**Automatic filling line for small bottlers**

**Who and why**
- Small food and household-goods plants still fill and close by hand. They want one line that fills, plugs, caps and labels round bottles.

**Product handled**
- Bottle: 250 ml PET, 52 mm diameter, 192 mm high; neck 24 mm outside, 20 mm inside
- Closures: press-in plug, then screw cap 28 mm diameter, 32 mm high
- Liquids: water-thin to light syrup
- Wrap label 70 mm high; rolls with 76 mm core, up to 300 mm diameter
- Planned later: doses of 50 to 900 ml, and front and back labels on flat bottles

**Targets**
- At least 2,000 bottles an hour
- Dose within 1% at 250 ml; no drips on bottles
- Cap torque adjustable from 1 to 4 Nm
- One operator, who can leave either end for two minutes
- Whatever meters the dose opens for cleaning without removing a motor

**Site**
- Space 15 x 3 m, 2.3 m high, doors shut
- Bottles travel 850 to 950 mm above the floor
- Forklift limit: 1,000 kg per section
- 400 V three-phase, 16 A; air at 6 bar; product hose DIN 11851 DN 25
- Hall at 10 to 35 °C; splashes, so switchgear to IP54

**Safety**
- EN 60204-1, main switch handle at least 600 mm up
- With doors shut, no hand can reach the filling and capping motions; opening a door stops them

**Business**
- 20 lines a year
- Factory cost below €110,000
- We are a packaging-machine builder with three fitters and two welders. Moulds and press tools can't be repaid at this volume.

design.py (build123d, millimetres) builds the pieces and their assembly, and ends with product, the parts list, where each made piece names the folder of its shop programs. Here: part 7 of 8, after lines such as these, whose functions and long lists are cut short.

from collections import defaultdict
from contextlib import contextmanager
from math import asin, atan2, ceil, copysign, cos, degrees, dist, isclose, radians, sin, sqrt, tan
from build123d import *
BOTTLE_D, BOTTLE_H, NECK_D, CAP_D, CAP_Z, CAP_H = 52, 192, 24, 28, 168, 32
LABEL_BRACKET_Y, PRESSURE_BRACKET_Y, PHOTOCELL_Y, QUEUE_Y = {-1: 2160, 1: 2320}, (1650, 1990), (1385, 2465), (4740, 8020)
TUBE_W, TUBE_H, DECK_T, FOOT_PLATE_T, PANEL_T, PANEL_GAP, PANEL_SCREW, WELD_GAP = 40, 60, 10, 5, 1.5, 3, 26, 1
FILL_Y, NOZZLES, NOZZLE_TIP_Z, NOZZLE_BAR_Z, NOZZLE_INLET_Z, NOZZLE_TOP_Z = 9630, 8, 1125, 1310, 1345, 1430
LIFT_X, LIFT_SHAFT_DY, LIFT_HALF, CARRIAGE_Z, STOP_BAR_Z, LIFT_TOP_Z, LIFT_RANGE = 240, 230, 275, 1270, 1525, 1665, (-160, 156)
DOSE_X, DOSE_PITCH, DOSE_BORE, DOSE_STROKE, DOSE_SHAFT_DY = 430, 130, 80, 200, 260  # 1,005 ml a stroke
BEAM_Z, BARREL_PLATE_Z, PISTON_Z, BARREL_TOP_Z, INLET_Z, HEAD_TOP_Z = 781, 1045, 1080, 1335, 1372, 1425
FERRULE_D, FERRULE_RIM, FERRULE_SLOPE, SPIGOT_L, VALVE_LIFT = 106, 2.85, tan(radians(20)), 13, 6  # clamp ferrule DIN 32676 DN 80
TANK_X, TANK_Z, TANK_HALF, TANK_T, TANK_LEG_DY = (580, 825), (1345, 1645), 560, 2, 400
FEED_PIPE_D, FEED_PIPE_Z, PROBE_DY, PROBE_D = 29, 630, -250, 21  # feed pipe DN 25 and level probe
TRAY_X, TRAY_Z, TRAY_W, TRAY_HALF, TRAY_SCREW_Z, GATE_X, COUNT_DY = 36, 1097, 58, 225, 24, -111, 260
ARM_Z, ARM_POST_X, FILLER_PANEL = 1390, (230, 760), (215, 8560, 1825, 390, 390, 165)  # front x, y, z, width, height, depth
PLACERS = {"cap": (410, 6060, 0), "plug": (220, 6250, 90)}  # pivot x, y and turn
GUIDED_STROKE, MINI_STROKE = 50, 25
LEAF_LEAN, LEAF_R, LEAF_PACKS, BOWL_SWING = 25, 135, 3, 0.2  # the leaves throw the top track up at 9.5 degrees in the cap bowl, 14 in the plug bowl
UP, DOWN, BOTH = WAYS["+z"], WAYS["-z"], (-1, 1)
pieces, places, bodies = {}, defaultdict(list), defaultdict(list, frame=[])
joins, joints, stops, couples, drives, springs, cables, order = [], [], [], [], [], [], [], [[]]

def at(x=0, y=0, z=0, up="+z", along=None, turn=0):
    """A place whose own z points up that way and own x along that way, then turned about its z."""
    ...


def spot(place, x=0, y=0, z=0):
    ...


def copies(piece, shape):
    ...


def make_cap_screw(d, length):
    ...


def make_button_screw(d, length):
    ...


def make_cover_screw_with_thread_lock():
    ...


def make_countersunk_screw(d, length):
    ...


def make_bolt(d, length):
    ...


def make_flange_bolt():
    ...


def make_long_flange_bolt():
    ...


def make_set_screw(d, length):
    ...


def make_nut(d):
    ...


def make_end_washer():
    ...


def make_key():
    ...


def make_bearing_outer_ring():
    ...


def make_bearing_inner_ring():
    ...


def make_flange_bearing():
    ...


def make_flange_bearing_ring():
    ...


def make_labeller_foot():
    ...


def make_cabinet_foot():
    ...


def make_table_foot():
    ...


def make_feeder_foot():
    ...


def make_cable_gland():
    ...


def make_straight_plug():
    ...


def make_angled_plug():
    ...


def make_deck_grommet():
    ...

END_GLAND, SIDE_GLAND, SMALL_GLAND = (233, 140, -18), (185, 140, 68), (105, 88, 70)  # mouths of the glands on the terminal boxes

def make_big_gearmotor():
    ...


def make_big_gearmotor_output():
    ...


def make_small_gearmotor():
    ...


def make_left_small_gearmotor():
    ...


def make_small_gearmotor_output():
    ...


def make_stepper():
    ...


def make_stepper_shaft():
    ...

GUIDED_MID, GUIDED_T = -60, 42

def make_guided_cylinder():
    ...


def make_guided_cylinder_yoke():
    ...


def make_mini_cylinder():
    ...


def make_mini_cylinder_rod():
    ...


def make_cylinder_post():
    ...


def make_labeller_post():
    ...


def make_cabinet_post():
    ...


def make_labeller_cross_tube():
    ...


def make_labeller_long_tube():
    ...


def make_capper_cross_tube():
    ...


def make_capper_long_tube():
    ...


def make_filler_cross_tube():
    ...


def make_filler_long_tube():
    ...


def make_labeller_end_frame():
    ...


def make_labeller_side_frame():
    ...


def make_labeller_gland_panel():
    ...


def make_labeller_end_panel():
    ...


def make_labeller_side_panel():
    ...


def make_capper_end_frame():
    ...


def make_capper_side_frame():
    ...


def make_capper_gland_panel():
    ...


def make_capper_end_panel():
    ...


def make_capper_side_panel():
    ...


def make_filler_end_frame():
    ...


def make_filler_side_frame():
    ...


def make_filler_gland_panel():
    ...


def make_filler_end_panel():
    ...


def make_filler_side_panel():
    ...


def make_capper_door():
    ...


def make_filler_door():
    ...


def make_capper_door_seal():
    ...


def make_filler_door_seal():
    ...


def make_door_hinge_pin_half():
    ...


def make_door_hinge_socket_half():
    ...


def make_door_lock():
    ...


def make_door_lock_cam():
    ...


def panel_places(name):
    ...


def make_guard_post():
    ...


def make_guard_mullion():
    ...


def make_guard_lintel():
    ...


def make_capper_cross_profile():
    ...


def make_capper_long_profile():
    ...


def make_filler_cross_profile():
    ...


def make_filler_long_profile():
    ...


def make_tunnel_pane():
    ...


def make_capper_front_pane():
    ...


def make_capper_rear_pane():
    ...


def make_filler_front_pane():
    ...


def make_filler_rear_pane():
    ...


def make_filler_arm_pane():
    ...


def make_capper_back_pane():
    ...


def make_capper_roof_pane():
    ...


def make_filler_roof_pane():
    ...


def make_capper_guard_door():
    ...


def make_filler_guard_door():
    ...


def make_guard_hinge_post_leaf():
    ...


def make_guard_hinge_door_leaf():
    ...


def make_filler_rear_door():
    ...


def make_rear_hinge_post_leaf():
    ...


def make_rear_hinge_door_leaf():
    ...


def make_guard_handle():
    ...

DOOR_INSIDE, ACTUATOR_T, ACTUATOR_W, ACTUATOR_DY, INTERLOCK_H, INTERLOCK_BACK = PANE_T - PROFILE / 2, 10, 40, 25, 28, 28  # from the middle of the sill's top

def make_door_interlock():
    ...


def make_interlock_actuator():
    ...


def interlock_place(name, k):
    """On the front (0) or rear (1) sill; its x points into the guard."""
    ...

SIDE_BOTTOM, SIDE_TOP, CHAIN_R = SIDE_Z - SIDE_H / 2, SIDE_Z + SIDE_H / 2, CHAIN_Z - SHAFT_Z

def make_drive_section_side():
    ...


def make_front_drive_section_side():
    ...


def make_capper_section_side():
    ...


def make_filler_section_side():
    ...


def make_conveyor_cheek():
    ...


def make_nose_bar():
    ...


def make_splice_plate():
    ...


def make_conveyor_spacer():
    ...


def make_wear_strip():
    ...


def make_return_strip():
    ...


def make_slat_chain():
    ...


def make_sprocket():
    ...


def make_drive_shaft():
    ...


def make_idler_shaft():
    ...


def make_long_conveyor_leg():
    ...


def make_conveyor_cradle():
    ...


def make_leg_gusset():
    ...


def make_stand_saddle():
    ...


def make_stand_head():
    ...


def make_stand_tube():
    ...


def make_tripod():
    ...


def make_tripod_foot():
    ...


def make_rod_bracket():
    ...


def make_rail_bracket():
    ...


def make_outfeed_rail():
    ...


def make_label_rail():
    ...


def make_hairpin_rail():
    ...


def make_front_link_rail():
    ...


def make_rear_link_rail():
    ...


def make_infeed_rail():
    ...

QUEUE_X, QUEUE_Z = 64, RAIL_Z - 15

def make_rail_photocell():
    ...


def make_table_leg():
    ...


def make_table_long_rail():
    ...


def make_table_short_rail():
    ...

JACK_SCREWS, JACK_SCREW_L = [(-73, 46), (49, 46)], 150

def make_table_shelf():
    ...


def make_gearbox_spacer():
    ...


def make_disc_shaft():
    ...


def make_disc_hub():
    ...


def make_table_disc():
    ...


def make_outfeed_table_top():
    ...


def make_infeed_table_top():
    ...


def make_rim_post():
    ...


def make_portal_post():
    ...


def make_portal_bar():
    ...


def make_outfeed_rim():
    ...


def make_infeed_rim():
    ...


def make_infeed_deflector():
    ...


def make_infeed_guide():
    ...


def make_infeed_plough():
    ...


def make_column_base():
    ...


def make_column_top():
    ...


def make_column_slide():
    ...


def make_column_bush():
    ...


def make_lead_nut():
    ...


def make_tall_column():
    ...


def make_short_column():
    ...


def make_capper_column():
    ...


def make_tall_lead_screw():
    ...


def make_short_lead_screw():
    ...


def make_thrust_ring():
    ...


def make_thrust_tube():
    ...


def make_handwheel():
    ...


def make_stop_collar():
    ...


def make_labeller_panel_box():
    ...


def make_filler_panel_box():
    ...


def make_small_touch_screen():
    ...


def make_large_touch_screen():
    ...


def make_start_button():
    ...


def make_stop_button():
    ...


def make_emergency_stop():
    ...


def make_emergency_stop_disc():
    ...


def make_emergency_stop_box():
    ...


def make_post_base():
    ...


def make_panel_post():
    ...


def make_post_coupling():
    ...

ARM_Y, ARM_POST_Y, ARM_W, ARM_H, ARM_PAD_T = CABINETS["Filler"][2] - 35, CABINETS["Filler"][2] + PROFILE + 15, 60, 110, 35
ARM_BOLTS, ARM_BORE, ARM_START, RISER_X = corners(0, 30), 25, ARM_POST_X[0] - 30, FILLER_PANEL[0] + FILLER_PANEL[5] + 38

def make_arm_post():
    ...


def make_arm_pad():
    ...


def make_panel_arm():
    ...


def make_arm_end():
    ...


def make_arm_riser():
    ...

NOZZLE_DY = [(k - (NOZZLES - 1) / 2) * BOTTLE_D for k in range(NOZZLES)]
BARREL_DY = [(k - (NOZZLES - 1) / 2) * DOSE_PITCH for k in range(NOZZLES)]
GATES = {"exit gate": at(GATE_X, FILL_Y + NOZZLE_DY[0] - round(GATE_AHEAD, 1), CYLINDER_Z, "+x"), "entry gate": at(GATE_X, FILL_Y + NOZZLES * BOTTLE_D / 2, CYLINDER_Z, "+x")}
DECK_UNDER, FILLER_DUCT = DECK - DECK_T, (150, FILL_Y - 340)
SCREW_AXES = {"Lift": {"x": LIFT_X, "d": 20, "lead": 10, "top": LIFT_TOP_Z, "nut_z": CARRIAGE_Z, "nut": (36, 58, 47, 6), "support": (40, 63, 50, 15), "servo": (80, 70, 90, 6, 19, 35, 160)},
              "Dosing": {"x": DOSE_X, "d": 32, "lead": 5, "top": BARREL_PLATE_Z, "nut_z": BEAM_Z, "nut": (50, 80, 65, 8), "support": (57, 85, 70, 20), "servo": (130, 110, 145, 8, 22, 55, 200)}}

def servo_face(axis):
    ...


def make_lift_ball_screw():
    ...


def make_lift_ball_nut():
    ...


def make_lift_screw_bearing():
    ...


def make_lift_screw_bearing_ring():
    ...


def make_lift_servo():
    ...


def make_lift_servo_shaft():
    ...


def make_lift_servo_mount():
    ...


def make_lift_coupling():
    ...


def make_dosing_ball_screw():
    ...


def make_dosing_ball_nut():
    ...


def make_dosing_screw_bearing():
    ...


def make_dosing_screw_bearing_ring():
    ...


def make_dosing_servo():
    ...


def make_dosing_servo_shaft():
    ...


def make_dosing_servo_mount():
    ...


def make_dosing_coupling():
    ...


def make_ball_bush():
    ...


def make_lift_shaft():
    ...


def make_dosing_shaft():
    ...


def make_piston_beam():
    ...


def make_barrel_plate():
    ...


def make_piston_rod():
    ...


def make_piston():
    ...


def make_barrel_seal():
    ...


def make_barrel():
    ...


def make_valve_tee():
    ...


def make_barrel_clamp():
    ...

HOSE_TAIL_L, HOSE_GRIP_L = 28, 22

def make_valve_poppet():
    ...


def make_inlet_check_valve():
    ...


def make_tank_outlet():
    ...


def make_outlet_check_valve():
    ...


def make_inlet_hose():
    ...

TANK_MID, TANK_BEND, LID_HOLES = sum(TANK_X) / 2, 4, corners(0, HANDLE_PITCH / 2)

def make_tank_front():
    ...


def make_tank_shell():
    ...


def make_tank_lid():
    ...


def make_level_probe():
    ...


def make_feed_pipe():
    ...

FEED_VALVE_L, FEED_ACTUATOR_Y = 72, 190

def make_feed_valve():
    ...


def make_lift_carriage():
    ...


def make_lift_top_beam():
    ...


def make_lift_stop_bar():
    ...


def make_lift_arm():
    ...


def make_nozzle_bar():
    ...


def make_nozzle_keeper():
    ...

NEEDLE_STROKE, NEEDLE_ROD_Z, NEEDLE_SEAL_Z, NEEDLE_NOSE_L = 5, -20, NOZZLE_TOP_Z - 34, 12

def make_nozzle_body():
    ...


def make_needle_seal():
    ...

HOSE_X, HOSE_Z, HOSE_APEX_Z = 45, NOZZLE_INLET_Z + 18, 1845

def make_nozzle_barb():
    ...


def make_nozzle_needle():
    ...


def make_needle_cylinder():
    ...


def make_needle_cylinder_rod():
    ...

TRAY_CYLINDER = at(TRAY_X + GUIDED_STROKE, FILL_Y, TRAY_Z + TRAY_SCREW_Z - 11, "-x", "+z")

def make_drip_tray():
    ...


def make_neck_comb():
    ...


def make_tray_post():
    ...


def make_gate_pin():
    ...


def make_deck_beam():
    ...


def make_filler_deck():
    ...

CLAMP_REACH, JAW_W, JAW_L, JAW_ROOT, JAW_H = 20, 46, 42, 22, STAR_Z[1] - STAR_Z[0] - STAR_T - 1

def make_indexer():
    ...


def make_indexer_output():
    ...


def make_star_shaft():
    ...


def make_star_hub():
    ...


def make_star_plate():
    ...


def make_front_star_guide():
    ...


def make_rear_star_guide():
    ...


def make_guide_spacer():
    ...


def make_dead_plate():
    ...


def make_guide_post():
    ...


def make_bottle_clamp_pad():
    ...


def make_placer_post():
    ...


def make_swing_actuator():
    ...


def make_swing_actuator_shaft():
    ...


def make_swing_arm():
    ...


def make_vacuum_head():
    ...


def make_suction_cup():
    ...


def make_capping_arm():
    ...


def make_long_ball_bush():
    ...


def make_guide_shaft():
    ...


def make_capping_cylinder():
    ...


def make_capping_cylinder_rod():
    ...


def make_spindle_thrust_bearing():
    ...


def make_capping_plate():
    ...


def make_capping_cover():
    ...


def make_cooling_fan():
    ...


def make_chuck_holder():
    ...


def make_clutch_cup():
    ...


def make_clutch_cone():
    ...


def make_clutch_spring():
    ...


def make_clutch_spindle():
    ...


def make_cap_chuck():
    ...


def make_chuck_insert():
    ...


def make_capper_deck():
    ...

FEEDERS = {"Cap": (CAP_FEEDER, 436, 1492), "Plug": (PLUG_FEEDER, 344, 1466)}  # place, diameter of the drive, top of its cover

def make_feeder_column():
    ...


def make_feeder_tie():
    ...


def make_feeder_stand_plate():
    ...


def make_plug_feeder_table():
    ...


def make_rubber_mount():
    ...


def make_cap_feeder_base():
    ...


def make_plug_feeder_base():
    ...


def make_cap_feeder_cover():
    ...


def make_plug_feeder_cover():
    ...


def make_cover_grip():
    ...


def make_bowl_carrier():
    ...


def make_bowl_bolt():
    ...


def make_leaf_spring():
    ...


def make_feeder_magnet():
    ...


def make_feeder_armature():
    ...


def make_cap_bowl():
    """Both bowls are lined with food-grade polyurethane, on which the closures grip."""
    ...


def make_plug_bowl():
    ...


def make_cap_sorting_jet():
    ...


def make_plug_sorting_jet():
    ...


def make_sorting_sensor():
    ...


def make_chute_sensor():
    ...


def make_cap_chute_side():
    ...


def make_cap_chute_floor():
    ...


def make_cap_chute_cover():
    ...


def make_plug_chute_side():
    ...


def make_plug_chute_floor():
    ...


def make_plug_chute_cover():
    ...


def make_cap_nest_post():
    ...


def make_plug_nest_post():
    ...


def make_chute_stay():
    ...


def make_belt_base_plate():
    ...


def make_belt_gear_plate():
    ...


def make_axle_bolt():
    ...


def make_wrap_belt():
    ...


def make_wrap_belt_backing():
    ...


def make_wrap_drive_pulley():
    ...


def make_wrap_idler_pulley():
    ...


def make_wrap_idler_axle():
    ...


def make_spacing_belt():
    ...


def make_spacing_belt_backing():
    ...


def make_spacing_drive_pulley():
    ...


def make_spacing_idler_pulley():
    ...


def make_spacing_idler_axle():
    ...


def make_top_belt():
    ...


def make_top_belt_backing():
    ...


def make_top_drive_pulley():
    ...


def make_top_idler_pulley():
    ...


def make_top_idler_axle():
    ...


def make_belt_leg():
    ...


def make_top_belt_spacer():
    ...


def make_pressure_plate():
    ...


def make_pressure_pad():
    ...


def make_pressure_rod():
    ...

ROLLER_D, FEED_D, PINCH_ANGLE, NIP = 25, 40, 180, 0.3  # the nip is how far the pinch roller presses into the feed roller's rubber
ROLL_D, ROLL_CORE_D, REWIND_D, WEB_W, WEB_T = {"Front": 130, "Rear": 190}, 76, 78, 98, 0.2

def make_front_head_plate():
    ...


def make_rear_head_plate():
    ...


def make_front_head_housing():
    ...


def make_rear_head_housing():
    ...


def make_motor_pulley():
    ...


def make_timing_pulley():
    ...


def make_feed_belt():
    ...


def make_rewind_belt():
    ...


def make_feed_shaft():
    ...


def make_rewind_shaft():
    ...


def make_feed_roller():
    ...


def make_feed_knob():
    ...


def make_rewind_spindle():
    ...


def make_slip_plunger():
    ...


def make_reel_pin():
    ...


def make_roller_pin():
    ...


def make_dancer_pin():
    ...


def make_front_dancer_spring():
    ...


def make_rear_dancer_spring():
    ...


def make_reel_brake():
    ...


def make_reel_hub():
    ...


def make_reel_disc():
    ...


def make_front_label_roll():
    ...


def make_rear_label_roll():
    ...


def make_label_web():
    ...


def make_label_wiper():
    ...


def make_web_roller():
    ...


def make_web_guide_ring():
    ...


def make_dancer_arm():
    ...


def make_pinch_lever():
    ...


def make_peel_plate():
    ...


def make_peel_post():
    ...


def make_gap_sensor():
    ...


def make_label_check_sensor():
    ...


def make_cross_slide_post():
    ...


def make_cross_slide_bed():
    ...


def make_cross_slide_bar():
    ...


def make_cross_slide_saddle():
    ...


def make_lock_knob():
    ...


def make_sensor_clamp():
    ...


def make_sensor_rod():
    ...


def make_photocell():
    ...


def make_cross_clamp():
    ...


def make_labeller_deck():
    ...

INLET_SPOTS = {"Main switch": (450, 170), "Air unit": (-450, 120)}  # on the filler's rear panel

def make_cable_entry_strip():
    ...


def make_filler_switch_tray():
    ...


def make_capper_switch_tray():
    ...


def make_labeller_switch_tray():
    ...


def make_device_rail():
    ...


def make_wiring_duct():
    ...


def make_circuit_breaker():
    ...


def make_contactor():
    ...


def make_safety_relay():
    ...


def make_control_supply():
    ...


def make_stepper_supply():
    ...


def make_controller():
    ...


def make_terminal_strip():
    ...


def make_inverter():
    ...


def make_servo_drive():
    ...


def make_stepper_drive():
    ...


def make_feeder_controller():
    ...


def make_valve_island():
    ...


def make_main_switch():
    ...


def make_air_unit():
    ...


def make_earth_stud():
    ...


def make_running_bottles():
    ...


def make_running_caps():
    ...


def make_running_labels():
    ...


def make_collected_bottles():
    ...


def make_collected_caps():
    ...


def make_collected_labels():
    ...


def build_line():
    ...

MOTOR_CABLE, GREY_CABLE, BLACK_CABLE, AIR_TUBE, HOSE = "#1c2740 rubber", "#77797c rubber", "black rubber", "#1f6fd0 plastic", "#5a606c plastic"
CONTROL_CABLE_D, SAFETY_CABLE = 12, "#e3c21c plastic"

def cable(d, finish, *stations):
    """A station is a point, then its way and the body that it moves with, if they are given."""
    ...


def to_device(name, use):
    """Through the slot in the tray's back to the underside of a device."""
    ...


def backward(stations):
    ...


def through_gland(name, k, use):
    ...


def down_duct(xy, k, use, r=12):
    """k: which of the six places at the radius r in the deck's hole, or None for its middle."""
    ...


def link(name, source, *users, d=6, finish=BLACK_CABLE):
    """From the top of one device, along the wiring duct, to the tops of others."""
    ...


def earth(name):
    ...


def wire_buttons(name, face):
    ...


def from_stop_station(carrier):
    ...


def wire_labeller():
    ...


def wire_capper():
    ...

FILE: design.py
def wire_filler():
    (_, sensor), under, lift, rear = QUEUE_Y, SIDE_BOTTOM - 14, "nozzle lift", panel_places("Filler")[2]
    cable(12, BLACK_CABLE, (*spot(rear, *INLET_SPOTS["Main switch"], -14), "-x"), *to_device("Filler", "breaker"))
    cable(10, AIR_TUBE, (*spot(rear, *INLET_SPOTS["Air unit"], -14), "-x"), *to_device("Filler", "valves"))
    cable(5, GREY_CABLE, (*spot(rear * Pos(10, 0), *INLET_SPOTS["Air unit"], -14), "-x"), *to_device("Filler", "safety relay"))  # dump valve
    earth("Filler")
    wire_buttons("Filler", at(*FILLER_PANEL[:3], "-x"))
    link("Filler", "breaker", "contactor", "supply")
    link("Filler", "contactor", "infeed disc", "Dosing", "Lift", "terminals")
    link("Filler", "supply", "safety relay", "controller", "terminals", d=4, finish=MOTOR_CABLE)
    link("Filler", "safety relay", "contactor", "terminals", d=4, finish=MOTOR_CABLE)  # the contactor's coil and mirror contact
    link("Filler", "safety relay", "infeed disc", "Dosing", "Lift", d=4, finish=SAFETY_CABLE)  # safe torque off
    link("Filler", "controller", "infeed disc", "Dosing", "Lift", "terminals", "valves", d=4, finish=GREY_CABLE)
    for x, d, finish, use in ((480, CONTROL_CABLE_D, GREY_CABLE, "terminals"), (500, 10, GREY_CABLE, "terminals"), (520, 10, AIR_TUBE, "valves")):  # control, power and air
        cable(d, finish, *backward(to_device("Filler", use)), (x - 100, 9050, 90), (x, 8760, 5, "-y"), (x, 6540, 5, "-y"), (x - 150, 6300, 90), *to_device("Capper", use))
    cable(10, MOTOR_CABLE, (*spot(places["Big gearmotor"][2], *END_GLAND), "+x"), (670, 12870, 660, "-z"), (600, 12900, 420, "-z"), (530, 12600, 5, "-y"), (500, 10520, 5, "-y"), (350, 10200, 90), *to_device("Filler", "infeed disc"))
    for axis, a in SCREW_AXES.items():
        for z in (-40, 20 - a["servo"][6]):  # power with brake, and encoder
            y = FILL_Y + a["servo"][0] / 2 + 22
            cable(9, "#e0701c rubber", (a["x"], y, servo_face(axis) + z, "+y"), (a["x"] - 110, y + 130, servo_face(axis) + z - 70), *to_device("Filler", axis))
    x, y, z = FILLER_PANEL[:3]
    cable(10, GREY_CABLE, (x + 40, y + 100, z + 33, "+x"), (RISER_X - 38, y + 125, z + 33, "+x"), (RISER_X, y + 165, z + 33, "+y"), (RISER_X, ARM_Y - 25, z + 33, "+y"), (RISER_X, ARM_Y, z, "-z"),
          (RISER_X, ARM_Y, ARM_Z + 50, "-z"), (ARM_POST_X[0] + 45, ARM_Y - 10, ARM_Z, "-x"), (ARM_POST_X[0], ARM_Y + 28, ARM_Z, "+y"), (ARM_POST_X[0], ARM_POST_Y - 18, ARM_Z + 4, "+y"),
          (ARM_POST_X[0], ARM_POST_Y + 3, ARM_Z - 25, "-z"), *down_duct((ARM_POST_X[0], ARM_POST_Y + 3), None, "terminals"))
    cable(5, GREY_CABLE, (*spot(interlock_place("Filler", 0), INTERLOCK_BACK, 0, 15), "+x"), (-220, 9300, 738), (0, 9270, 738), *down_duct(FILLER_DUCT, None, "terminals"))  # door interlock
    cable(5, GREY_CABLE, (*spot(interlock_place("Filler", 1), INTERLOCK_BACK, 0, 15), "-x"), (760, 9450, 738), (560, 9300, 738, "-x"), (260, 9290, 750, "-x"), *down_duct(FILLER_DUCT, 0, "terminals", 6))  # rear door interlock
    cable(6, GREY_CABLE, *from_stop_station("Table leg-7"), (655, 13092, 500, "-z"), (650, 13092, 200, "-z"), (570, 13020, 5), (545, 12600, 5, "-y"), (515, 10520, 5, "-y"), (365, 10200, 90), *to_device("Filler", "safety relay"))
    cable(7, BLACK_CABLE, (QUEUE_X, sensor + BOTTLE_D / 2, QUEUE_Z, "-z"), (62, sensor + 86, under), (50, 8690, 720), *through_gland("Filler", 0, "terminals"))
    cable(7, BLACK_CABLE, (-QUEUE_X, sensor, QUEUE_Z, "-z"), (-50, sensor + 60, 725), (62, 8650, 580), *through_gland("Filler", 1, "terminals"))
    for s in BOTH:
        y = FILL_Y + s * COUNT_DY
        cable(4, GREY_CABLE, (QUEUE_X, y, QUEUE_Z, "-z"), (QUEUE_X + 10, y, 800, "-z"), (115 + 5 * s, y - 45, 750), *down_duct(FILLER_DUCT, 1.5 + s, "terminals"))
    probe, past = FILL_Y + PROBE_DY - 42, FILL_Y - TANK_HALF - 40
    cable(5, GREY_CABLE, (TANK_MID, probe, TANK_Z[1] + PANEL_T + 55, "-y"), (TANK_MID, past + 50, TANK_Z[1] + 110, "-y"), (TANK_MID, past, TANK_Z[1] - 40, "-z"), (TANK_MID, past, 830, "-z"),
          (560, past, 742, "-x"), (260, past + 60, 742), (160, FILLER_DUCT[1] - 60, 760), *down_duct(FILLER_DUCT, 1.5, "terminals"))  # level probe
    cable(6, AIR_TUBE, (TANK_MID, FILL_Y + FEED_ACTUATOR_Y, FEED_PIPE_Z - 32, "+y"), (TANK_MID - 150, FILL_Y + 360, FEED_PIPE_Z - 80, "-x"), *to_device("Filler", "valves"))  # feed valve
    for barrel, nozzle in zip(BARREL_DY, NOZZLE_DY):  # each hose stands in a free arch of radius 235 or more, whose crown moves half as far as the lift, between top beam and roof
        start, end = Vector(DOSE_X, FILL_Y + barrel), Vector(-HOSE_X, FILL_Y + nozzle)
        r = (end - start).length / 2
        arch = [(*tuple(start + (end - start) * (1 - cos(radians(a))) / 2)[:2], HOSE_APEX_Z - r + r * sin(radians(a))) for a in (45, 90, 135, 180)]
        cable(22, HOSE, (start.X, start.Y, HEAD_TOP_Z + 66, "+z"), *arch[:3], (*arch[3], "-z", lift), (end.X, end.Y, HOSE_Z + HOSE_GRIP_L, "-z", lift))
    z = NOZZLE_TOP_Z + 27
    cable(6, AIR_TUBE, (32, FILL_Y + NOZZLE_DY[-1], z, "-y", lift), (32, FILL_Y + NOZZLE_DY[0], z, "-y", lift), (90, FILL_Y - 340, z + 120, "+x", lift), (160, FILL_Y - 340, 1200, "-z"),
          *down_duct(FILLER_DUCT, 0, "valves"))  # needles
    cable(4, GREY_CABLE, (*spot(TRAY_CYLINDER, 0, -46, GUIDED_MID), "-y"), (150, FILL_Y - 170, 1000), *down_duct(FILLER_DUCT, 1, "controller"))  # the drip tray's reed switches
    for n, place in enumerate(GATES.values()):  # the gates' reed switches
        x, y, z = spot(place, 0, -11, -46)
        cable(4, GREY_CABLE, (x, y, z, "-z"), (x, y - 55, 800), (-50, y - 86, 738, "+x"), (90, FILLER_DUCT[1] + 24 + 90 * n, 745), *down_duct(FILLER_DUCT, 2 + 2 * n, "controller", 6))
    for k in range(2):  # drip tray and gates, out and back
        cable(6, AIR_TUBE, (*spot(TRAY_CYLINDER, 0, -46, GUIDED_MID + 30 - 60 * k), "-y"), (140 + 20 * k, FILL_Y - 170, 1000), *down_duct(FILLER_DUCT, k + 2, "valves"))
        for n, place in enumerate(GATES.values()):
            x, y, z = spot(place, 0, -13.5, -8 - 77 * k)
            cable(4, AIR_TUBE, (x, y, z, "-z"), (x, y - 55, 800), (-50, y - 70 - 8 * k, 738, "+x"), (90, FILLER_DUCT[1] + 40 + 90 * n - 8 * k, 745), *down_duct(FILLER_DUCT, 3.7 + n + k / 2, "valves"))


if __name__ == "__main__":
    build_line()

    assembly = Compound(children=[
        *copies("End washer", make_end_washer()),  # End washer
        *copies("Flange bolt", make_flange_bolt()),  # Flange bolt
        *copies("Long flange bolt", make_long_flange_bolt()),  # Long flange bolt
        *copies("Key", make_key()),  # Key
        *copies("Bearing outer ring", make_bearing_outer_ring()),  # Bearing outer ring
        *copies("Bearing inner ring", make_bearing_inner_ring()),  # Bearing inner ring
        *copies("Flange bearing", make_flange_bearing()),  # Flange bearing
        *copies("Flange bearing ring", make_flange_bearing_ring()),  # Flange bearing ring
        *copies("Labeller foot", make_labeller_foot()),  # Labeller foot
        *copies("Cabinet foot", make_cabinet_foot()),  # Cabinet foot
        *copies("Table foot", make_table_foot()),  # Table foot
        *copies("Cable gland", make_cable_gland()),  # Cable gland
        *copies("Straight plug", make_straight_plug()),  # Straight plug
        *copies("Angled plug", make_angled_plug()),  # Angled plug
        *copies("Deck grommet", make_deck_grommet()),  # Deck grommet
        *copies("Big gearmotor", make_big_gearmotor()),  # Big gearmotor
        *copies("Big gearmotor output", make_big_gearmotor_output()),  # Big gearmotor output
        *copies("Small gearmotor", make_small_gearmotor()),  # Small gearmotor
        *copies("Left small gearmotor", make_left_small_gearmotor()),  # Left small gearmotor
        *copies("Small gearmotor output", make_small_gearmotor_output()),  # Small gearmotor output
        *copies("Stepper", make_stepper()),  # Stepper
        *copies("Stepper shaft", make_stepper_shaft()),  # Stepper shaft
        *copies("Guided cylinder", make_guided_cylinder()),  # Guided cylinder
        *copies("Guided cylinder yoke", make_guided_cylinder_yoke()),  # Guided cylinder yoke
        *copies("Mini cylinder", make_mini_cylinder()),  # Mini cylinder
        *copies("Mini cylinder rod", make_mini_cylinder_rod()),  # Mini cylinder rod
        *copies("Labeller post", make_labeller_post()),  # Labeller post
        *copies("Cabinet post", make_cabinet_post()),  # Cabinet post
        *copies("Labeller cross tube", make_labeller_cross_tube()),  # Labeller cross tube
        *copies("Labeller long tube", make_labeller_long_tube()),  # Labeller long tube
        *copies("Capper cross tube", make_capper_cross_tube()),  # Capper cross tube
        *copies("Capper long tube", make_capper_long_tube()),  # Capper long tube
        *copies("Filler cross tube", make_filler_cross_tube()),  # Filler cross tube
        *copies("Filler long tube", make_filler_long_tube()),  # Filler long tube
        *copies("Labeller end frame", make_labeller_end_frame()),  # Labeller end frame
        *copies("Labeller side frame", make_labeller_side_frame()),  # Labeller side frame
        *copies("Labeller gland panel", make_labeller_gland_panel()),  # Labeller gland panel
        *copies("Labeller end panel", make_labeller_end_panel()),  # Labeller end panel
        *copies("Labeller side panel", make_labeller_side_panel()),  # Labeller side panel
        *copies("Capper end frame", make_capper_end_frame()),  # Capper end frame
        *copies("Capper side frame", make_capper_side_frame()),  # Capper side frame
        *copies("Capper gland panel", make_capper_gland_panel()),  # Capper gland panel
        *copies("Capper end panel", make_capper_end_panel()),  # Capper end panel
        *copies("Capper side panel", make_capper_side_panel()),  # Capper side panel
        *copies("Filler end frame", make_filler_end_frame()),  # Filler end frame
        *copies("Filler side frame", make_filler_side_frame()),  # Filler side frame
        *copies("Filler gland panel", make_filler_gland_panel()),  # Filler gland panel
        *copies("Filler end panel", make_filler_end_panel()),  # Filler end panel
        *copies("Filler side panel", make_filler_side_panel()),  # Filler side panel
        *copies("Capper door", make_capper_door()),  # Capper door
        *copies("Filler door", make_filler_door()),  # Filler door
        *copies("Door hinge pin half", make_door_hinge_pin_half()),  # Door hinge pin half
        *copies("Door hinge socket half", make_door_hinge_socket_half()),  # Door hinge socket half
        *copies("Door lock", make_door_lock()),  # Door lock
        *copies("Door lock cam", make_door_lock_cam()),  # Door lock cam
        *copies("Guard post", make_guard_post()),  # Guard post
        *copies("Guard mullion", make_guard_mullion()),  # Guard mullion
        *copies("Guard lintel", make_guard_lintel()),  # Guard lintel
        *copies("Capper cross profile", make_capper_cross_profile()),  # Capper cross profile
        *copies("Capper long profile", make_capper_long_profile()),  # Capper long profile
        *copies("Filler cross profile", make_filler_cross_profile()),  # Filler cross profile
        *copies("Filler long profile", make_filler_long_profile()),  # Filler long profile
        *copies("Tunnel pane", make_tunnel_pane()),  # Tunnel pane
        *copies("Capper front pane", make_capper_front_pane()),  # Capper front pane
        *copies("Capper rear pane", make_capper_rear_pane()),  # Capper rear pane
        *copies("Filler front pane", make_filler_front_pane()),  # Filler front pane
        *copies("Filler rear pane", make_filler_rear_pane()),  # Filler rear pane
        *copies("Filler arm pane", make_filler_arm_pane()),  # Filler arm pane
        *copies("Capper back pane", make_capper_back_pane()),  # Capper back pane
        *copies("Capper roof pane", make_capper_roof_pane()),  # Capper roof pane
        *copies("Filler roof pane", make_filler_roof_pane()),  # Filler roof pane
        *copies("Capper guard door", make_capper_guard_door()),  # Capper guard door
        *copies("Filler guard door", make_filler_guard_door()),  # Filler guard door
        *copies("Guard hinge post leaf", make_guard_hinge_post_leaf()),  # Guard hinge post leaf
        *copies("Guard hinge door leaf", make_guard_hinge_door_leaf()),  # Guard hinge door leaf
        *copies("Guard handle", make_guard_handle()),  # Guard handle
        *copies("Door interlock", make_door_interlock()),  # Door interlock
        *copies("Interlock actuator", make_interlock_actuator()),  # Interlock actuator
        *copies("Drive section side", make_drive_section_side()),  # Drive section side
        *copies("Capper section side", make_capper_section_side()),  # Capper section side
        *copies("Filler section side", make_filler_section_side()),  # Filler section side
        *copies("Conveyor cheek", make_conveyor_cheek()),  # Conveyor cheek
        *copies("Nose bar", make_nose_bar()),  # Nose bar
        *copies("Splice plate", make_splice_plate()),  # Splice plate
        *copies("Conveyor spacer", make_conveyor_spacer()),  # Conveyor spacer
        *copies("Wear strip", make_wear_strip()),  # Wear strip
        *copies("Slat chain", make_slat_chain()),  # Slat chain
        *copies("Sprocket", make_sprocket()),  # Sprocket
        *copies("Drive shaft", make_drive_shaft()),  # Drive shaft
        *copies("Idler shaft", make_idler_shaft()),  # Idler shaft
        *copies("Long conveyor leg", make_long_conveyor_leg()),  # Long conveyor leg
        *copies("Conveyor cradle", make_conveyor_cradle()),  # Conveyor cradle
        *copies("Leg gusset", make_leg_gusset()),  # Leg gusset
        *copies("Stand saddle", make_stand_saddle()),  # Stand saddle
        *copies("Stand head", make_stand_head()),  # Stand head
        *copies("Stand tube", make_stand_tube()),  # Stand tube
        *copies("Tripod", make_tripod()),  # Tripod
        *copies("Tripod foot", make_tripod_foot()),  # Tripod foot
        *copies("Rod bracket", make_rod_bracket()),  # Rod bracket
        *copies("Rail bracket", make_rail_bracket()),  # Rail bracket
        *copies("Outfeed rail", make_outfeed_rail()),  # Outfeed rail
        *copies("Label rail", make_label_rail()),  # Label rail
        *copies("Hairpin rail", make_hairpin_rail()),  # Hairpin rail
        *copies("Front link rail", make_front_link_rail()),  # Front link rail
        *copies("Rear link rail", make_rear_link_rail()),  # Rear link rail
        *copies("Infeed rail", make_infeed_rail()),  # Infeed rail
        *copies("Table leg", make_table_leg()),  # Table leg
        *copies("Table long rail", make_table_long_rail()),  # Table long rail
        *copies("Table short rail", make_table_short_rail()),  # Table short rail
        *copies("Table shelf", make_table_shelf()),  # Table shelf
        *copies("Gearbox spacer", make_gearbox_spacer()),  # Gearbox spacer
        *copies("Disc shaft", make_disc_shaft()),  # Disc shaft
        *copies("Disc hub", make_disc_hub()),  # Disc hub
        *copies("Table disc", make_table_disc()),  # Table disc
        *copies("Outfeed table top", make_outfeed_table_top()),  # Outfeed table top
        *copies("Infeed table top", make_infeed_table_top()),  # Infeed table top
        *copies("Rim post", make_rim_post()),  # Rim post
        *copies("Portal post", make_portal_post()),  # Portal post
        *copies("Portal bar", make_portal_bar()),  # Portal bar
        *copies("Outfeed rim", make_outfeed_rim()),  # Outfeed rim
        *copies("Infeed rim", make_infeed_rim()),  # Infeed rim
        *copies("Infeed deflector", make_infeed_deflector()),  # Infeed deflector
        *copies("Infeed plough", make_infeed_plough()),  # Infeed plough
        *copies("Infeed guide", make_infeed_guide()),  # Infeed guide
        *copies("Column base", make_column_base()),  # Column base
        *copies("Column top", make_column_top()),  # Column top
        *copies("Column slide", make_column_slide()),  # Column slide
        *copies("Tall column", make_tall_column()),  # Tall column
        *copies("Short column", make_short_column()),  # Short column
        *copies("Capper column", make_capper_column()),  # Capper column
        *copies("Tall lead screw", make_tall_lead_screw()),  # Tall lead screw
        *copies("Short lead screw", make_short_lead_screw()),  # Short lead screw
        *copies("Thrust ring", make_thrust_ring()),  # Thrust ring
        *copies("Thrust tube", make_thrust_tube()),  # Thrust tube
        *copies("Handwheel", make_handwheel()),  # Handwheel
        *copies("Stop collar", make_stop_collar()),  # Stop collar
        *copies("Labeller panel box", make_labeller_panel_box()),  # Labeller panel box
        *copies("Filler panel box", make_filler_panel_box()),  # Filler panel box
        *copies("Small touch screen", make_small_touch_screen()),  # Small touch screen
        *copies("Large touch screen", make_large_touch_screen()),  # Large touch screen
        *copies("Start button", make_start_button()),  # Start button
        *copies("Stop button", make_stop_button()),  # Stop button
        *copies("Emergency stop", make_emergency_stop()),  # Emergency stop
        *copies("Emergency stop disc", make_emergency_stop_disc()),  # Emergency stop disc
        *copies("Post base", make_post_base()),  # Post base
        *copies("Panel post", make_panel_post()),  # Panel post
        *copies("Post coupling", make_post_coupling()),  # Post coupling
        *copies("Arm post", make_arm_post()),  # Arm post
        *copies("Arm pad", make_arm_pad()),  # Arm pad
        *copies("Panel arm", make_panel_arm()),  # Panel arm
        *copies("Arm end", make_arm_end()),  # Arm end
        *copies("Arm riser", make_arm_riser()),  # Arm riser
        *copies("Lift ball screw", make_lift_ball_screw()),  # Lift ball screw
        *copies("Lift ball nut", make_lift_ball_nut()),  # Lift ball nut
        *copies("Lift screw bearing", make_lift_screw_bearing()),  # Lift screw bearing
        *copies("Lift screw bearing ring", make_lift_screw_bearing_ring()),  # Lift screw bearing ring
        *copies("Lift servo", make_lift_servo()),  # Lift servo
        *copies("Lift servo shaft", make_lift_servo_shaft()),  # Lift servo shaft
        *copies("Lift servo mount", make_lift_servo_mount()),  # Lift servo mount
        *copies("Lift coupling", make_lift_coupling()),  # Lift coupling
        *copies("Dosing ball screw", make_dosing_ball_screw()),  # Dosing ball screw
        *copies("Dosing ball nut", make_dosing_ball_nut()),  # Dosing ball nut
        *copies("Dosing screw bearing", make_dosing_screw_bearing()),  # Dosing screw bearing
        *copies("Dosing screw bearing ring", make_dosing_screw_bearing_ring()),  # Dosing screw bearing ring
        *copies("Dosing servo", make_dosing_servo()),  # Dosing servo
        *copies("Dosing servo shaft", make_dosing_servo_shaft()),  # Dosing servo shaft
        *copies("Dosing servo mount", make_dosing_servo_mount()),  # Dosing servo mount
        *copies("Dosing coupling", make_dosing_coupling()),  # Dosing coupling
        *copies("Ball bush", make_ball_bush()),  # Ball bush
        *copies("Lift shaft", make_lift_shaft()),  # Lift shaft
        *copies("Dosing shaft", make_dosing_shaft()),  # Dosing shaft
        *copies("Piston beam", make_piston_beam()),  # Piston beam
        *copies("Barrel plate", make_barrel_plate()),  # Barrel plate
        *copies("Piston rod", make_piston_rod()),  # Piston rod
        *copies("Piston", make_piston()),  # Piston
        *copies("Barrel", make_barrel()),  # Barrel
        *copies("Valve tee", make_valve_tee()),  # Valve tee
        *copies("Inlet check valve", make_inlet_check_valve()),  # Inlet check valve
        *copies("Tank outlet", make_tank_outlet()),  # Tank outlet
        *copies("Outlet check valve", make_outlet_check_valve()),  # Outlet check valve
        *copies("Inlet hose", make_inlet_hose()),  # Inlet hose
        *copies("Barrel clamp", make_barrel_clamp()),  # Barrel clamp
        *copies("Barrel seal", make_barrel_seal()),  # Barrel seal
        *copies("Valve poppet", make_valve_poppet()),  # Valve poppet
        *copies("Tank shell", make_tank_shell()),  # Tank shell
        *copies("Tank front", make_tank_front()),  # Tank front
        *copies("Tank lid", make_tank_lid()),  # Tank lid
        *copies("Level probe", make_level_probe()),  # Level probe
        *copies("Feed pipe", make_feed_pipe()),  # Feed pipe
        *copies("Feed valve", make_feed_valve()),  # Feed valve
        *copies("Lift carriage", make_lift_carriage()),  # Lift carriage
        *copies("Lift top beam", make_lift_top_beam()),  # Lift top beam
        *copies("Lift arm", make_lift_arm()),  # Lift arm
        *copies("Nozzle bar", make_nozzle_bar()),  # Nozzle bar
        *copies("Nozzle body", make_nozzle_body()),  # Nozzle body
        *copies("Needle seal", make_needle_seal()),  # Needle seal
        *copies("Nozzle barb", make_nozzle_barb()),  # Nozzle barb
        *copies("Nozzle needle", make_nozzle_needle()),  # Nozzle needle
        *copies("Needle cylinder", make_needle_cylinder()),  # Needle cylinder
        *copies("Needle cylinder rod", make_needle_cylinder_rod()),  # Needle cylinder rod
        *copies("Drip tray", make_drip_tray()),  # Drip tray
        *copies("Tray post", make_tray_post()),  # Tray post
        *copies("Gate pin", make_gate_pin()),  # Gate pin
        *copies("Filler deck", make_filler_deck()),  # Filler deck
        *copies("Deck beam", make_deck_beam()),  # Deck beam
        *copies("Indexer", make_indexer()),  # Indexer
        *copies("Indexer output", make_indexer_output()),  # Indexer output
        *copies("Star shaft", make_star_shaft()),  # Star shaft
        *copies("Star hub", make_star_hub()),  # Star hub
        *copies("Star plate", make_star_plate()),  # Star plate
        *copies("Front star guide", make_front_star_guide()),  # Front star guide
        *copies("Rear star guide", make_rear_star_guide()),  # Rear star guide
        *copies("Guide post", make_guide_post()),  # Guide post
        *copies("Guide spacer", make_guide_spacer()),  # Guide spacer
        *copies("Dead plate", make_dead_plate()),  # Dead plate
        *copies("Bottle clamp pad", make_bottle_clamp_pad()),  # Bottle clamp pad
        *copies("Placer post", make_placer_post()),  # Placer post
        *copies("Swing actuator", make_swing_actuator()),  # Swing actuator
        *copies("Swing actuator shaft", make_swing_actuator_shaft()),  # Swing actuator shaft
        *copies("Swing arm", make_swing_arm()),  # Swing arm
        *copies("Vacuum head", make_vacuum_head()),  # Vacuum head
        *copies("Capping arm", make_capping_arm()),  # Capping arm
        *copies("Long ball bush", make_long_ball_bush()),  # Long ball bush
        *copies("Guide shaft", make_guide_shaft()),  # Guide shaft
        *copies("Capping cylinder", make_capping_cylinder()),  # Capping cylinder
        *copies("Capping cylinder rod", make_capping_cylinder_rod()),  # Capping cylinder rod
        *copies("Capping plate", make_capping_plate()),  # Capping plate
        *copies("Capping cover", make_capping_cover()),  # Capping cover
        *copies("Cooling fan", make_cooling_fan()),  # Cooling fan
        *copies("Chuck holder", make_chuck_holder()),  # Chuck holder
        *copies("Clutch cup", make_clutch_cup()),  # Clutch cup
        *copies("Clutch cone", make_clutch_cone()),  # Clutch cone
        *copies("Clutch spring", make_clutch_spring()),  # Clutch spring
        *copies("Clutch spindle", make_clutch_spindle()),  # Clutch spindle
        *copies("Cap chuck", make_cap_chuck()),  # Cap chuck
        *copies("Chuck insert", make_chuck_insert()),  # Chuck insert
        *copies("Capper deck", make_capper_deck()),  # Capper deck
        *copies("Feeder stand plate", make_feeder_stand_plate()),  # Feeder stand plate
        *copies("Feeder column", make_feeder_column()),  # Feeder column
        *copies("Feeder tie", make_feeder_tie()),  # Feeder tie
        *copies("Plug feeder table", make_plug_feeder_table()),  # Plug feeder table
        *copies("Rubber mount", make_rubber_mount()),  # Rubber mount
        *copies("Cap feeder base", make_cap_feeder_base()),  # Cap feeder base
        *copies("Plug feeder base", make_plug_feeder_base()),  # Plug feeder base
        *copies("Cap feeder cover", make_cap_feeder_cover()),  # Cap feeder cover
        *copies("Plug feeder cover", make_plug_feeder_cover()),  # Plug feeder cover
        *copies("Cover grip", make_cover_grip()),  # Cover grip
        *copies("Cover screw with thread lock", make_cover_screw_with_thread_lock()),  # Cover screw with thread lock
        *copies("Bowl carrier", make_bowl_carrier()),  # Bowl carrier
        *copies("Bowl bolt", make_bowl_bolt()),  # Bowl bolt
        *copies("Leaf spring", make_leaf_spring()),  # Leaf spring
        *copies("Feeder magnet", make_feeder_magnet()),  # Feeder magnet
        *copies("Feeder armature", make_feeder_armature()),  # Feeder armature
        *copies("Cap bowl", make_cap_bowl()),  # Cap bowl
        *copies("Plug bowl", make_plug_bowl()),  # Plug bowl
        *copies("Cap chute side", make_cap_chute_side()),  # Cap chute side
        *copies("Chute sensor", make_chute_sensor()),  # Chute sensor
        *copies("Cap sorting jet", make_cap_sorting_jet()),  # Cap sorting jet
        *copies("Plug sorting jet", make_plug_sorting_jet()),  # Plug sorting jet
        *copies("Sorting sensor", make_sorting_sensor()),  # Sorting sensor
        *copies("Cap chute floor", make_cap_chute_floor()),  # Cap chute floor
        *copies("Cap chute cover", make_cap_chute_cover()),  # Cap chute cover
        *copies("Plug chute side", make_plug_chute_side()),  # Plug chute side
        *copies("Plug chute floor", make_plug_chute_floor()),  # Plug chute floor
        *copies("Plug chute cover", make_plug_chute_cover()),  # Plug chute cover
        *copies("Cap nest post", make_cap_nest_post()),  # Cap nest post
        *copies("Plug nest post", make_plug_nest_post()),  # Plug nest post
        *copies("Chute stay", make_chute_stay()),  # Chute stay
        *copies("Belt base plate", make_belt_base_plate()),  # Belt base plate
        *copies("Belt gear plate", make_belt_gear_plate()),  # Belt gear plate
        *copies("Axle bolt", make_axle_bolt()),  # Axle bolt
        *copies("Wrap belt", make_wrap_belt()),  # Wrap belt
        *copies("Wrap belt backing", make_wrap_belt_backing()),  # Wrap belt backing
        *copies("Wrap drive pulley", make_wrap_drive_pulley()),  # Wrap drive pulley
        *copies("Wrap idler pulley", make_wrap_idler_pulley()),  # Wrap idler pulley
        *copies("Wrap idler axle", make_wrap_idler_axle()),  # Wrap idler axle
        *copies("Spacing belt", make_spacing_belt()),  # Spacing belt
        *copies("Spacing belt backing", make_spacing_belt_backing()),  # Spacing belt backing
        *copies("Spacing drive pulley", make_spacing_drive_pulley()),  # Spacing drive pulley
        *copies("Spacing idler pulley", make_spacing_idler_pulley()),  # Spacing idler pulley
        *copies("Spacing idler axle", make_spacing_idler_axle()),  # Spacing idler axle
        *copies("Top belt", make_top_belt()),  # Top belt
        *copies("Top belt backing", make_top_belt_backing()),  # Top belt backing
        *copies("Top drive pulley", make_top_drive_pulley()),  # Top drive pulley
        *copies("Top idler pulley", make_top_idler_pulley()),  # Top idler pulley
        *copies("Top idler axle", make_top_idler_axle()),  # Top idler axle
        *copies("Belt leg", make_belt_leg()),  # Belt leg
        *copies("Top belt spacer", make_top_belt_spacer()),  # Top belt spacer
        *copies("Pressure plate", make_pressure_plate()),  # Pressure plate
        *copies("Pressure pad", make_pressure_pad()),  # Pressure pad
        *copies("Pressure rod", make_pressure_rod()),  # Pressure rod
        *copies("Front head plate", make_front_head_plate()),  # Front head plate
        *copies("Rear head plate", make_rear_head_plate()),  # Rear head plate
        *copies("Front head housing", make_front_head_housing()),  # Front head housing
        *copies("Rear head housing", make_rear_head_housing()),  # Rear head housing
        *copies("Motor pulley", make_motor_pulley()),  # Motor pulley
        *copies("Timing pulley", make_timing_pulley()),  # Timing pulley
        *copies("Feed belt", make_feed_belt()),  # Feed belt
        *copies("Rewind belt", make_rewind_belt()),  # Rewind belt
        *copies("Feed shaft", make_feed_shaft()),  # Feed shaft
        *copies("Rewind shaft", make_rewind_shaft()),  # Rewind shaft
        *copies("Feed roller", make_feed_roller()),  # Feed roller
        *copies("Feed knob", make_feed_knob()),  # Feed knob
        *copies("Rewind spindle", make_rewind_spindle()),  # Rewind spindle
        *copies("Slip plunger", make_slip_plunger()),  # Slip plunger
        *copies("Reel pin", make_reel_pin()),  # Reel pin
        *copies("Roller pin", make_roller_pin()),  # Roller pin
        *copies("Dancer pin", make_dancer_pin()),  # Dancer pin
        *copies("Front dancer spring", make_front_dancer_spring()),  # Front dancer spring
        *copies("Rear dancer spring", make_rear_dancer_spring()),  # Rear dancer spring
        *copies("Reel brake", make_reel_brake()),  # Reel brake
        *copies("Reel hub", make_reel_hub()),  # Reel hub
        *copies("Reel disc", make_reel_disc()),  # Reel disc
        *copies("Front label roll", make_front_label_roll()),  # Front label roll
        *copies("Rear label roll", make_rear_label_roll()),  # Rear label roll
        *copies("Label web", make_label_web()),  # Label web
        *copies("Label wiper", make_label_wiper()),  # Label wiper
        *copies("Web roller", make_web_roller()),  # Web roller
        *copies("Web guide ring", make_web_guide_ring()),  # Web guide ring
        *copies("Dancer arm", make_dancer_arm()),  # Dancer arm
        *copies("Peel plate", make_peel_plate()),  # Peel plate
        *copies("Peel post", make_peel_post()),  # Peel post
        *copies("Gap sensor", make_gap_sensor()),  # Gap sensor
        *copies("Label check sensor", make_label_check_sensor()),  # Label check sensor
        *copies("Cross slide post", make_cross_slide_post()),  # Cross slide post
        *copies("Cross slide bed", make_cross_slide_bed()),  # Cross slide bed
        *copies("Cross slide bar", make_cross_slide_bar()),  # Cross slide bar
        *copies("Cross slide saddle", make_cross_slide_saddle()),  # Cross slide saddle
        *copies("Lock knob", make_lock_knob()),  # Lock knob
        *copies("Sensor clamp", make_sensor_clamp()),  # Sensor clamp
        *copies("Sensor rod", make_sensor_rod()),  # Sensor rod
        *copies("Photocell", make_photocell()),
        *copies("Cross clamp", make_cross_clamp()),  # Cross clamp
        *copies("Labeller deck", make_labeller_deck()),  # Labeller deck
        *copies("Filler switch tray", make_filler_switch_tray()),  # Filler switch tray
        *copies("Capper switch tray", make_capper_switch_tray()),  # Capper switch tray
        *copies("Labeller switch tray", make_labeller_switch_tray()),  # Labeller switch tray
        *copies("Device rail", make_device_rail()),  # Device rail
        *copies("Wiring duct", make_wiring_duct()),  # Wiring duct
        *copies("Cable entry strip", make_cable_entry_strip()),  # Cable entry strip
        *copies("Circuit breaker", make_circuit_breaker()),  # Circuit breaker
        *copies("Contactor", make_contactor()),  # Contactor
        *copies("Safety relay", make_safety_relay()),  # Safety relay
        *copies("Control supply", make_control_supply()),  # Control supply
        *copies("Stepper supply", make_stepper_supply()),  # Stepper supply
        *copies("Controller", make_controller()),  # Controller
        *copies("Terminal strip", make_terminal_strip()),  # Terminal strip
        *copies("Inverter", make_inverter()),  # Inverter
        *copies("Servo drive", make_servo_drive()),  # Servo drive
        *copies("Stepper drive", make_stepper_drive()),  # Stepper drive
        *copies("Feeder controller", make_feeder_controller()),  # Feeder controller
        *copies("Valve island", make_valve_island()),  # Valve island
        *copies("Main switch", make_main_switch()),  # Main switch
        *copies("Air unit", make_air_unit()),  # Air unit
        *copies("Earth stud", make_earth_stud()),  # Earth stud
        *copies("Filler door seal", make_filler_door_seal()),  # Filler door seal
        *copies("Capper door seal", make_capper_door_seal()),  # Capper door seal
        *copies("Front drive section side", make_front_drive_section_side()),  # Front drive section side
        *copies("Return strip", make_return_strip()),  # Return strip
        *copies("Running bottles", make_running_bottles()),  # Running bottles
        *copies("Running caps", make_running_caps()),  # Running caps
        *copies("Running labels", make_running_labels()),  # Running labels
        *copies("Collected bottles", make_collected_bottles()),  # Collected bottles
        *copies("Collected caps", make_collected_caps()),  # Collected caps
        *copies("Collected labels", make_collected_labels()),  # Collected labels
        *copies("Neck comb", make_neck_comb()),  # Neck comb
        *copies("Lift stop bar", make_lift_stop_bar()),  # Lift stop bar
        *copies("Nozzle keeper", make_nozzle_keeper()),  # Nozzle keeper
        *copies("Suction cup", make_suction_cup()),  # Suction cup
        *copies("Column bush", make_column_bush()),  # Column bush
        *copies("Lead nut", make_lead_nut()),  # Lead nut
        *copies("Pinch lever", make_pinch_lever()),  # Pinch lever
        *copies("Filler rear door", make_filler_rear_door()),  # Filler rear door
        *copies("Rear hinge post leaf", make_rear_hinge_post_leaf()),  # Rear hinge post leaf
        *copies("Rear hinge door leaf", make_rear_hinge_door_leaf()),  # Rear hinge door leaf
        *copies("Emergency stop box", make_emergency_stop_box()),  # Emergency stop box
        *copies("Rail photocell", make_rail_photocell()),
        *copies("Cylinder post", make_cylinder_post()),  # Cylinder post
        *copies("Spindle thrust bearing", make_spindle_thrust_bearing()),  # Spindle thrust bearing
        *copies("Feeder foot", make_feeder_foot()),  # Feeder foot
        *copies("Bolt M6x150", make_bolt(6, JACK_SCREW_L)),  # Bolt M6x150
        *copies("Bolt M8x16", make_bolt(8, 16)),  # Bolt M8x16
        *copies("Bolt M8x45", make_bolt(8, 45)),  # Bolt M8x45
        *copies("Bolt M14x25", make_bolt(14, 25)),  # Bolt M14x25
        *copies("Button screw M6x16", make_button_screw(6, 16)),  # Button screw M6x16
        *copies("Button screw M6x30", make_button_screw(6, 30)),  # Button screw M6x30
        *copies("Button screw M8x20", make_button_screw(8, 20)),  # Button screw M8x20
        *copies("Button screw M8x35", make_button_screw(8, 35)),  # Button screw M8x35
        *copies("Cap screw M5x25", make_cap_screw(5, 25)),  # Cap screw M5x25
        *copies("Cap screw M6x25", make_cap_screw(6, 25)),  # Cap screw M6x25
        *copies("Cap screw M6x65", make_cap_screw(6, 65)),  # Cap screw M6x65
        *copies("Cap screw M6x110", make_cap_screw(6, 110)),  # Cap screw M6x110
        *copies("Cap screw M8x25", make_cap_screw(8, 25)),  # Cap screw M8x25
        *copies("Cap screw M10x25", make_cap_screw(10, 25)),  # Cap screw M10x25
        *copies("Cap screw M10x45", make_cap_screw(10, 45)),  # Cap screw M10x45
        *copies("Cap screw M12x35", make_cap_screw(12, 35)),  # Cap screw M12x35
        *copies("Countersunk screw M5x16", make_countersunk_screw(5, 16)),  # Countersunk screw M5x16
        *copies("Countersunk screw M6x20", make_countersunk_screw(6, 20)),  # Countersunk screw M6x20
        *copies("Nut M8", make_nut(8)),  # Nut M8
        *copies("Set screw M8x10", make_set_screw(8, 10)),  # Set screw M8x10
    ])

    # Supply 400 V 3~ 16 A, through the main switch, breaker and contactor of the filler, and on by floor cables to the breakers of capper and labeller.
    #   Filler: dosing servo 1.5 kW and lift servo 0.75 kW, each with drive, brake and encoder; infeed disc 0.37 kW on an inverter.
    #   Capper: indexer 0.25 kW on an inverter; two bowl magnets 230 V 1.5 A on feeder controllers; capping stepper on 48 V 6 A.
    #   Labeller: conveyor and collection disc 0.37 kW and three belts 0.18 kW on inverters; two label steppers on 48 V 6 A each.
    # Supply 24 V 10 A from the filler's power supply: controllers, touch panels, valve islands, fan, level probe, queue, chute, sorting and gap sensors.
    #   The reed switches of each cylinder and swing actuator, and the indexer's dwell sensor, have a lead to their machine's controller.
    #   Beside the five-core power cable, a control cable of 16 cores and a screened pair joins the cabinets: 24 V, both channels of the stops and interlocks and of safe torque off, and the controllers' link.
    #   The four emergency stops and three door interlocks open the safety relay. On two channels it switches both servo drives, all seven inverters and the three stepper drives to safe torque off.
    #   A stop also drops the contactor, whose mirror contact bars the reset if it has welded. The relay dumps the air too: the needles then shut, and a check valve keeps the capping head up.
    # Air 6 bar: needles, drip tray, gates and feed valve from the filler's valve island; placers, vacuum, capping stroke, bottle clamp and the bowls' sorting jets from the capper's.
    wire_filler()
    wire_capper()
    wire_labeller()

    def running(t):
        """What turns or shakes all the time, after t seconds."""
        feed = 300
        speeds = {"conveyor": 21, "collection disc": 20, "infeed disc": 20, "wrap belt": 48, "spacing belt": 18, "top belt": 24, "front label motor": feed, "rear label motor": -feed,
                  "rear reel": -feed * FEED_D / ROLL_D["Rear"], "rear dancer roller": feed * FEED_D / ROLLER_D, "rear guide roller": feed * FEED_D / ROLLER_D}
        return {**{name: speed * t for name, speed in speeds.items()}, **{f"{name.lower()} bowl": BOWL_SWING * (-1) ** t for name in FEEDERS}}

    def placers(lift, swing):
        return {f"{name} placer {axis}": value for name in PLACERS for axis, value in (("lift", lift), ("swing", swing))}

    def each(name, value):
        return {f"{name} {k + 1}": value for k in range(NOZZLES)}

    cycle = [{"exit gate": MINI_STROKE, "entry gate": MINI_STROKE, "drip tray": -GUIDED_STROKE, "star wheel": 30, **placers(-GUIDED_STROKE, 0)},
             {"nozzle lift": LIFT_RANGE[0], "bottle clamp": CLAMP_REACH, "rear dancer": -16, **placers(0, 0)},
             {**each("needle", NEEDLE_STROKE), **each("outlet valve", VALVE_LIFT), "pistons": 60, "nozzle lift": -130, "capping stroke": GUIDED_STROKE, "capping spindle": 360, **placers(0, 90)},
             {"pistons": DOSE_STROKE, "nozzle lift": -60, "capping spindle": 1440, "capping clutch": -360, "rear dancer": 0, **placers(-GUIDED_STROKE, 90)},
             {**each("needle", 0), **each("outlet valve", 0), "nozzle lift": 0, "capping stroke": 0, "bottle clamp": 0, **placers(0, 90)},
             {**each("inlet valve", VALVE_LIFT), "pistons": 100, "drip tray": 0, "exit gate": 0, "star wheel": 60, **placers(0, 0)},
             {"pistons": 0, "entry gate": 0}]

    product = {
        "name": "Automatic liquid filling line",
        "yearly": 20,
        "pieces": pieces,
        "bodies": bodies,
        "joins": joins,
        "joints": joints,
        "stops": stops,
        "couples": couples,
        "drives": drives,
        "springs": springs,
        "bends": [["Label web-1", "Web roller-4"], ["Label web-1", "Web roller-6"]],  # the web follows the pinch roller and the dancer
        "cables": cables,
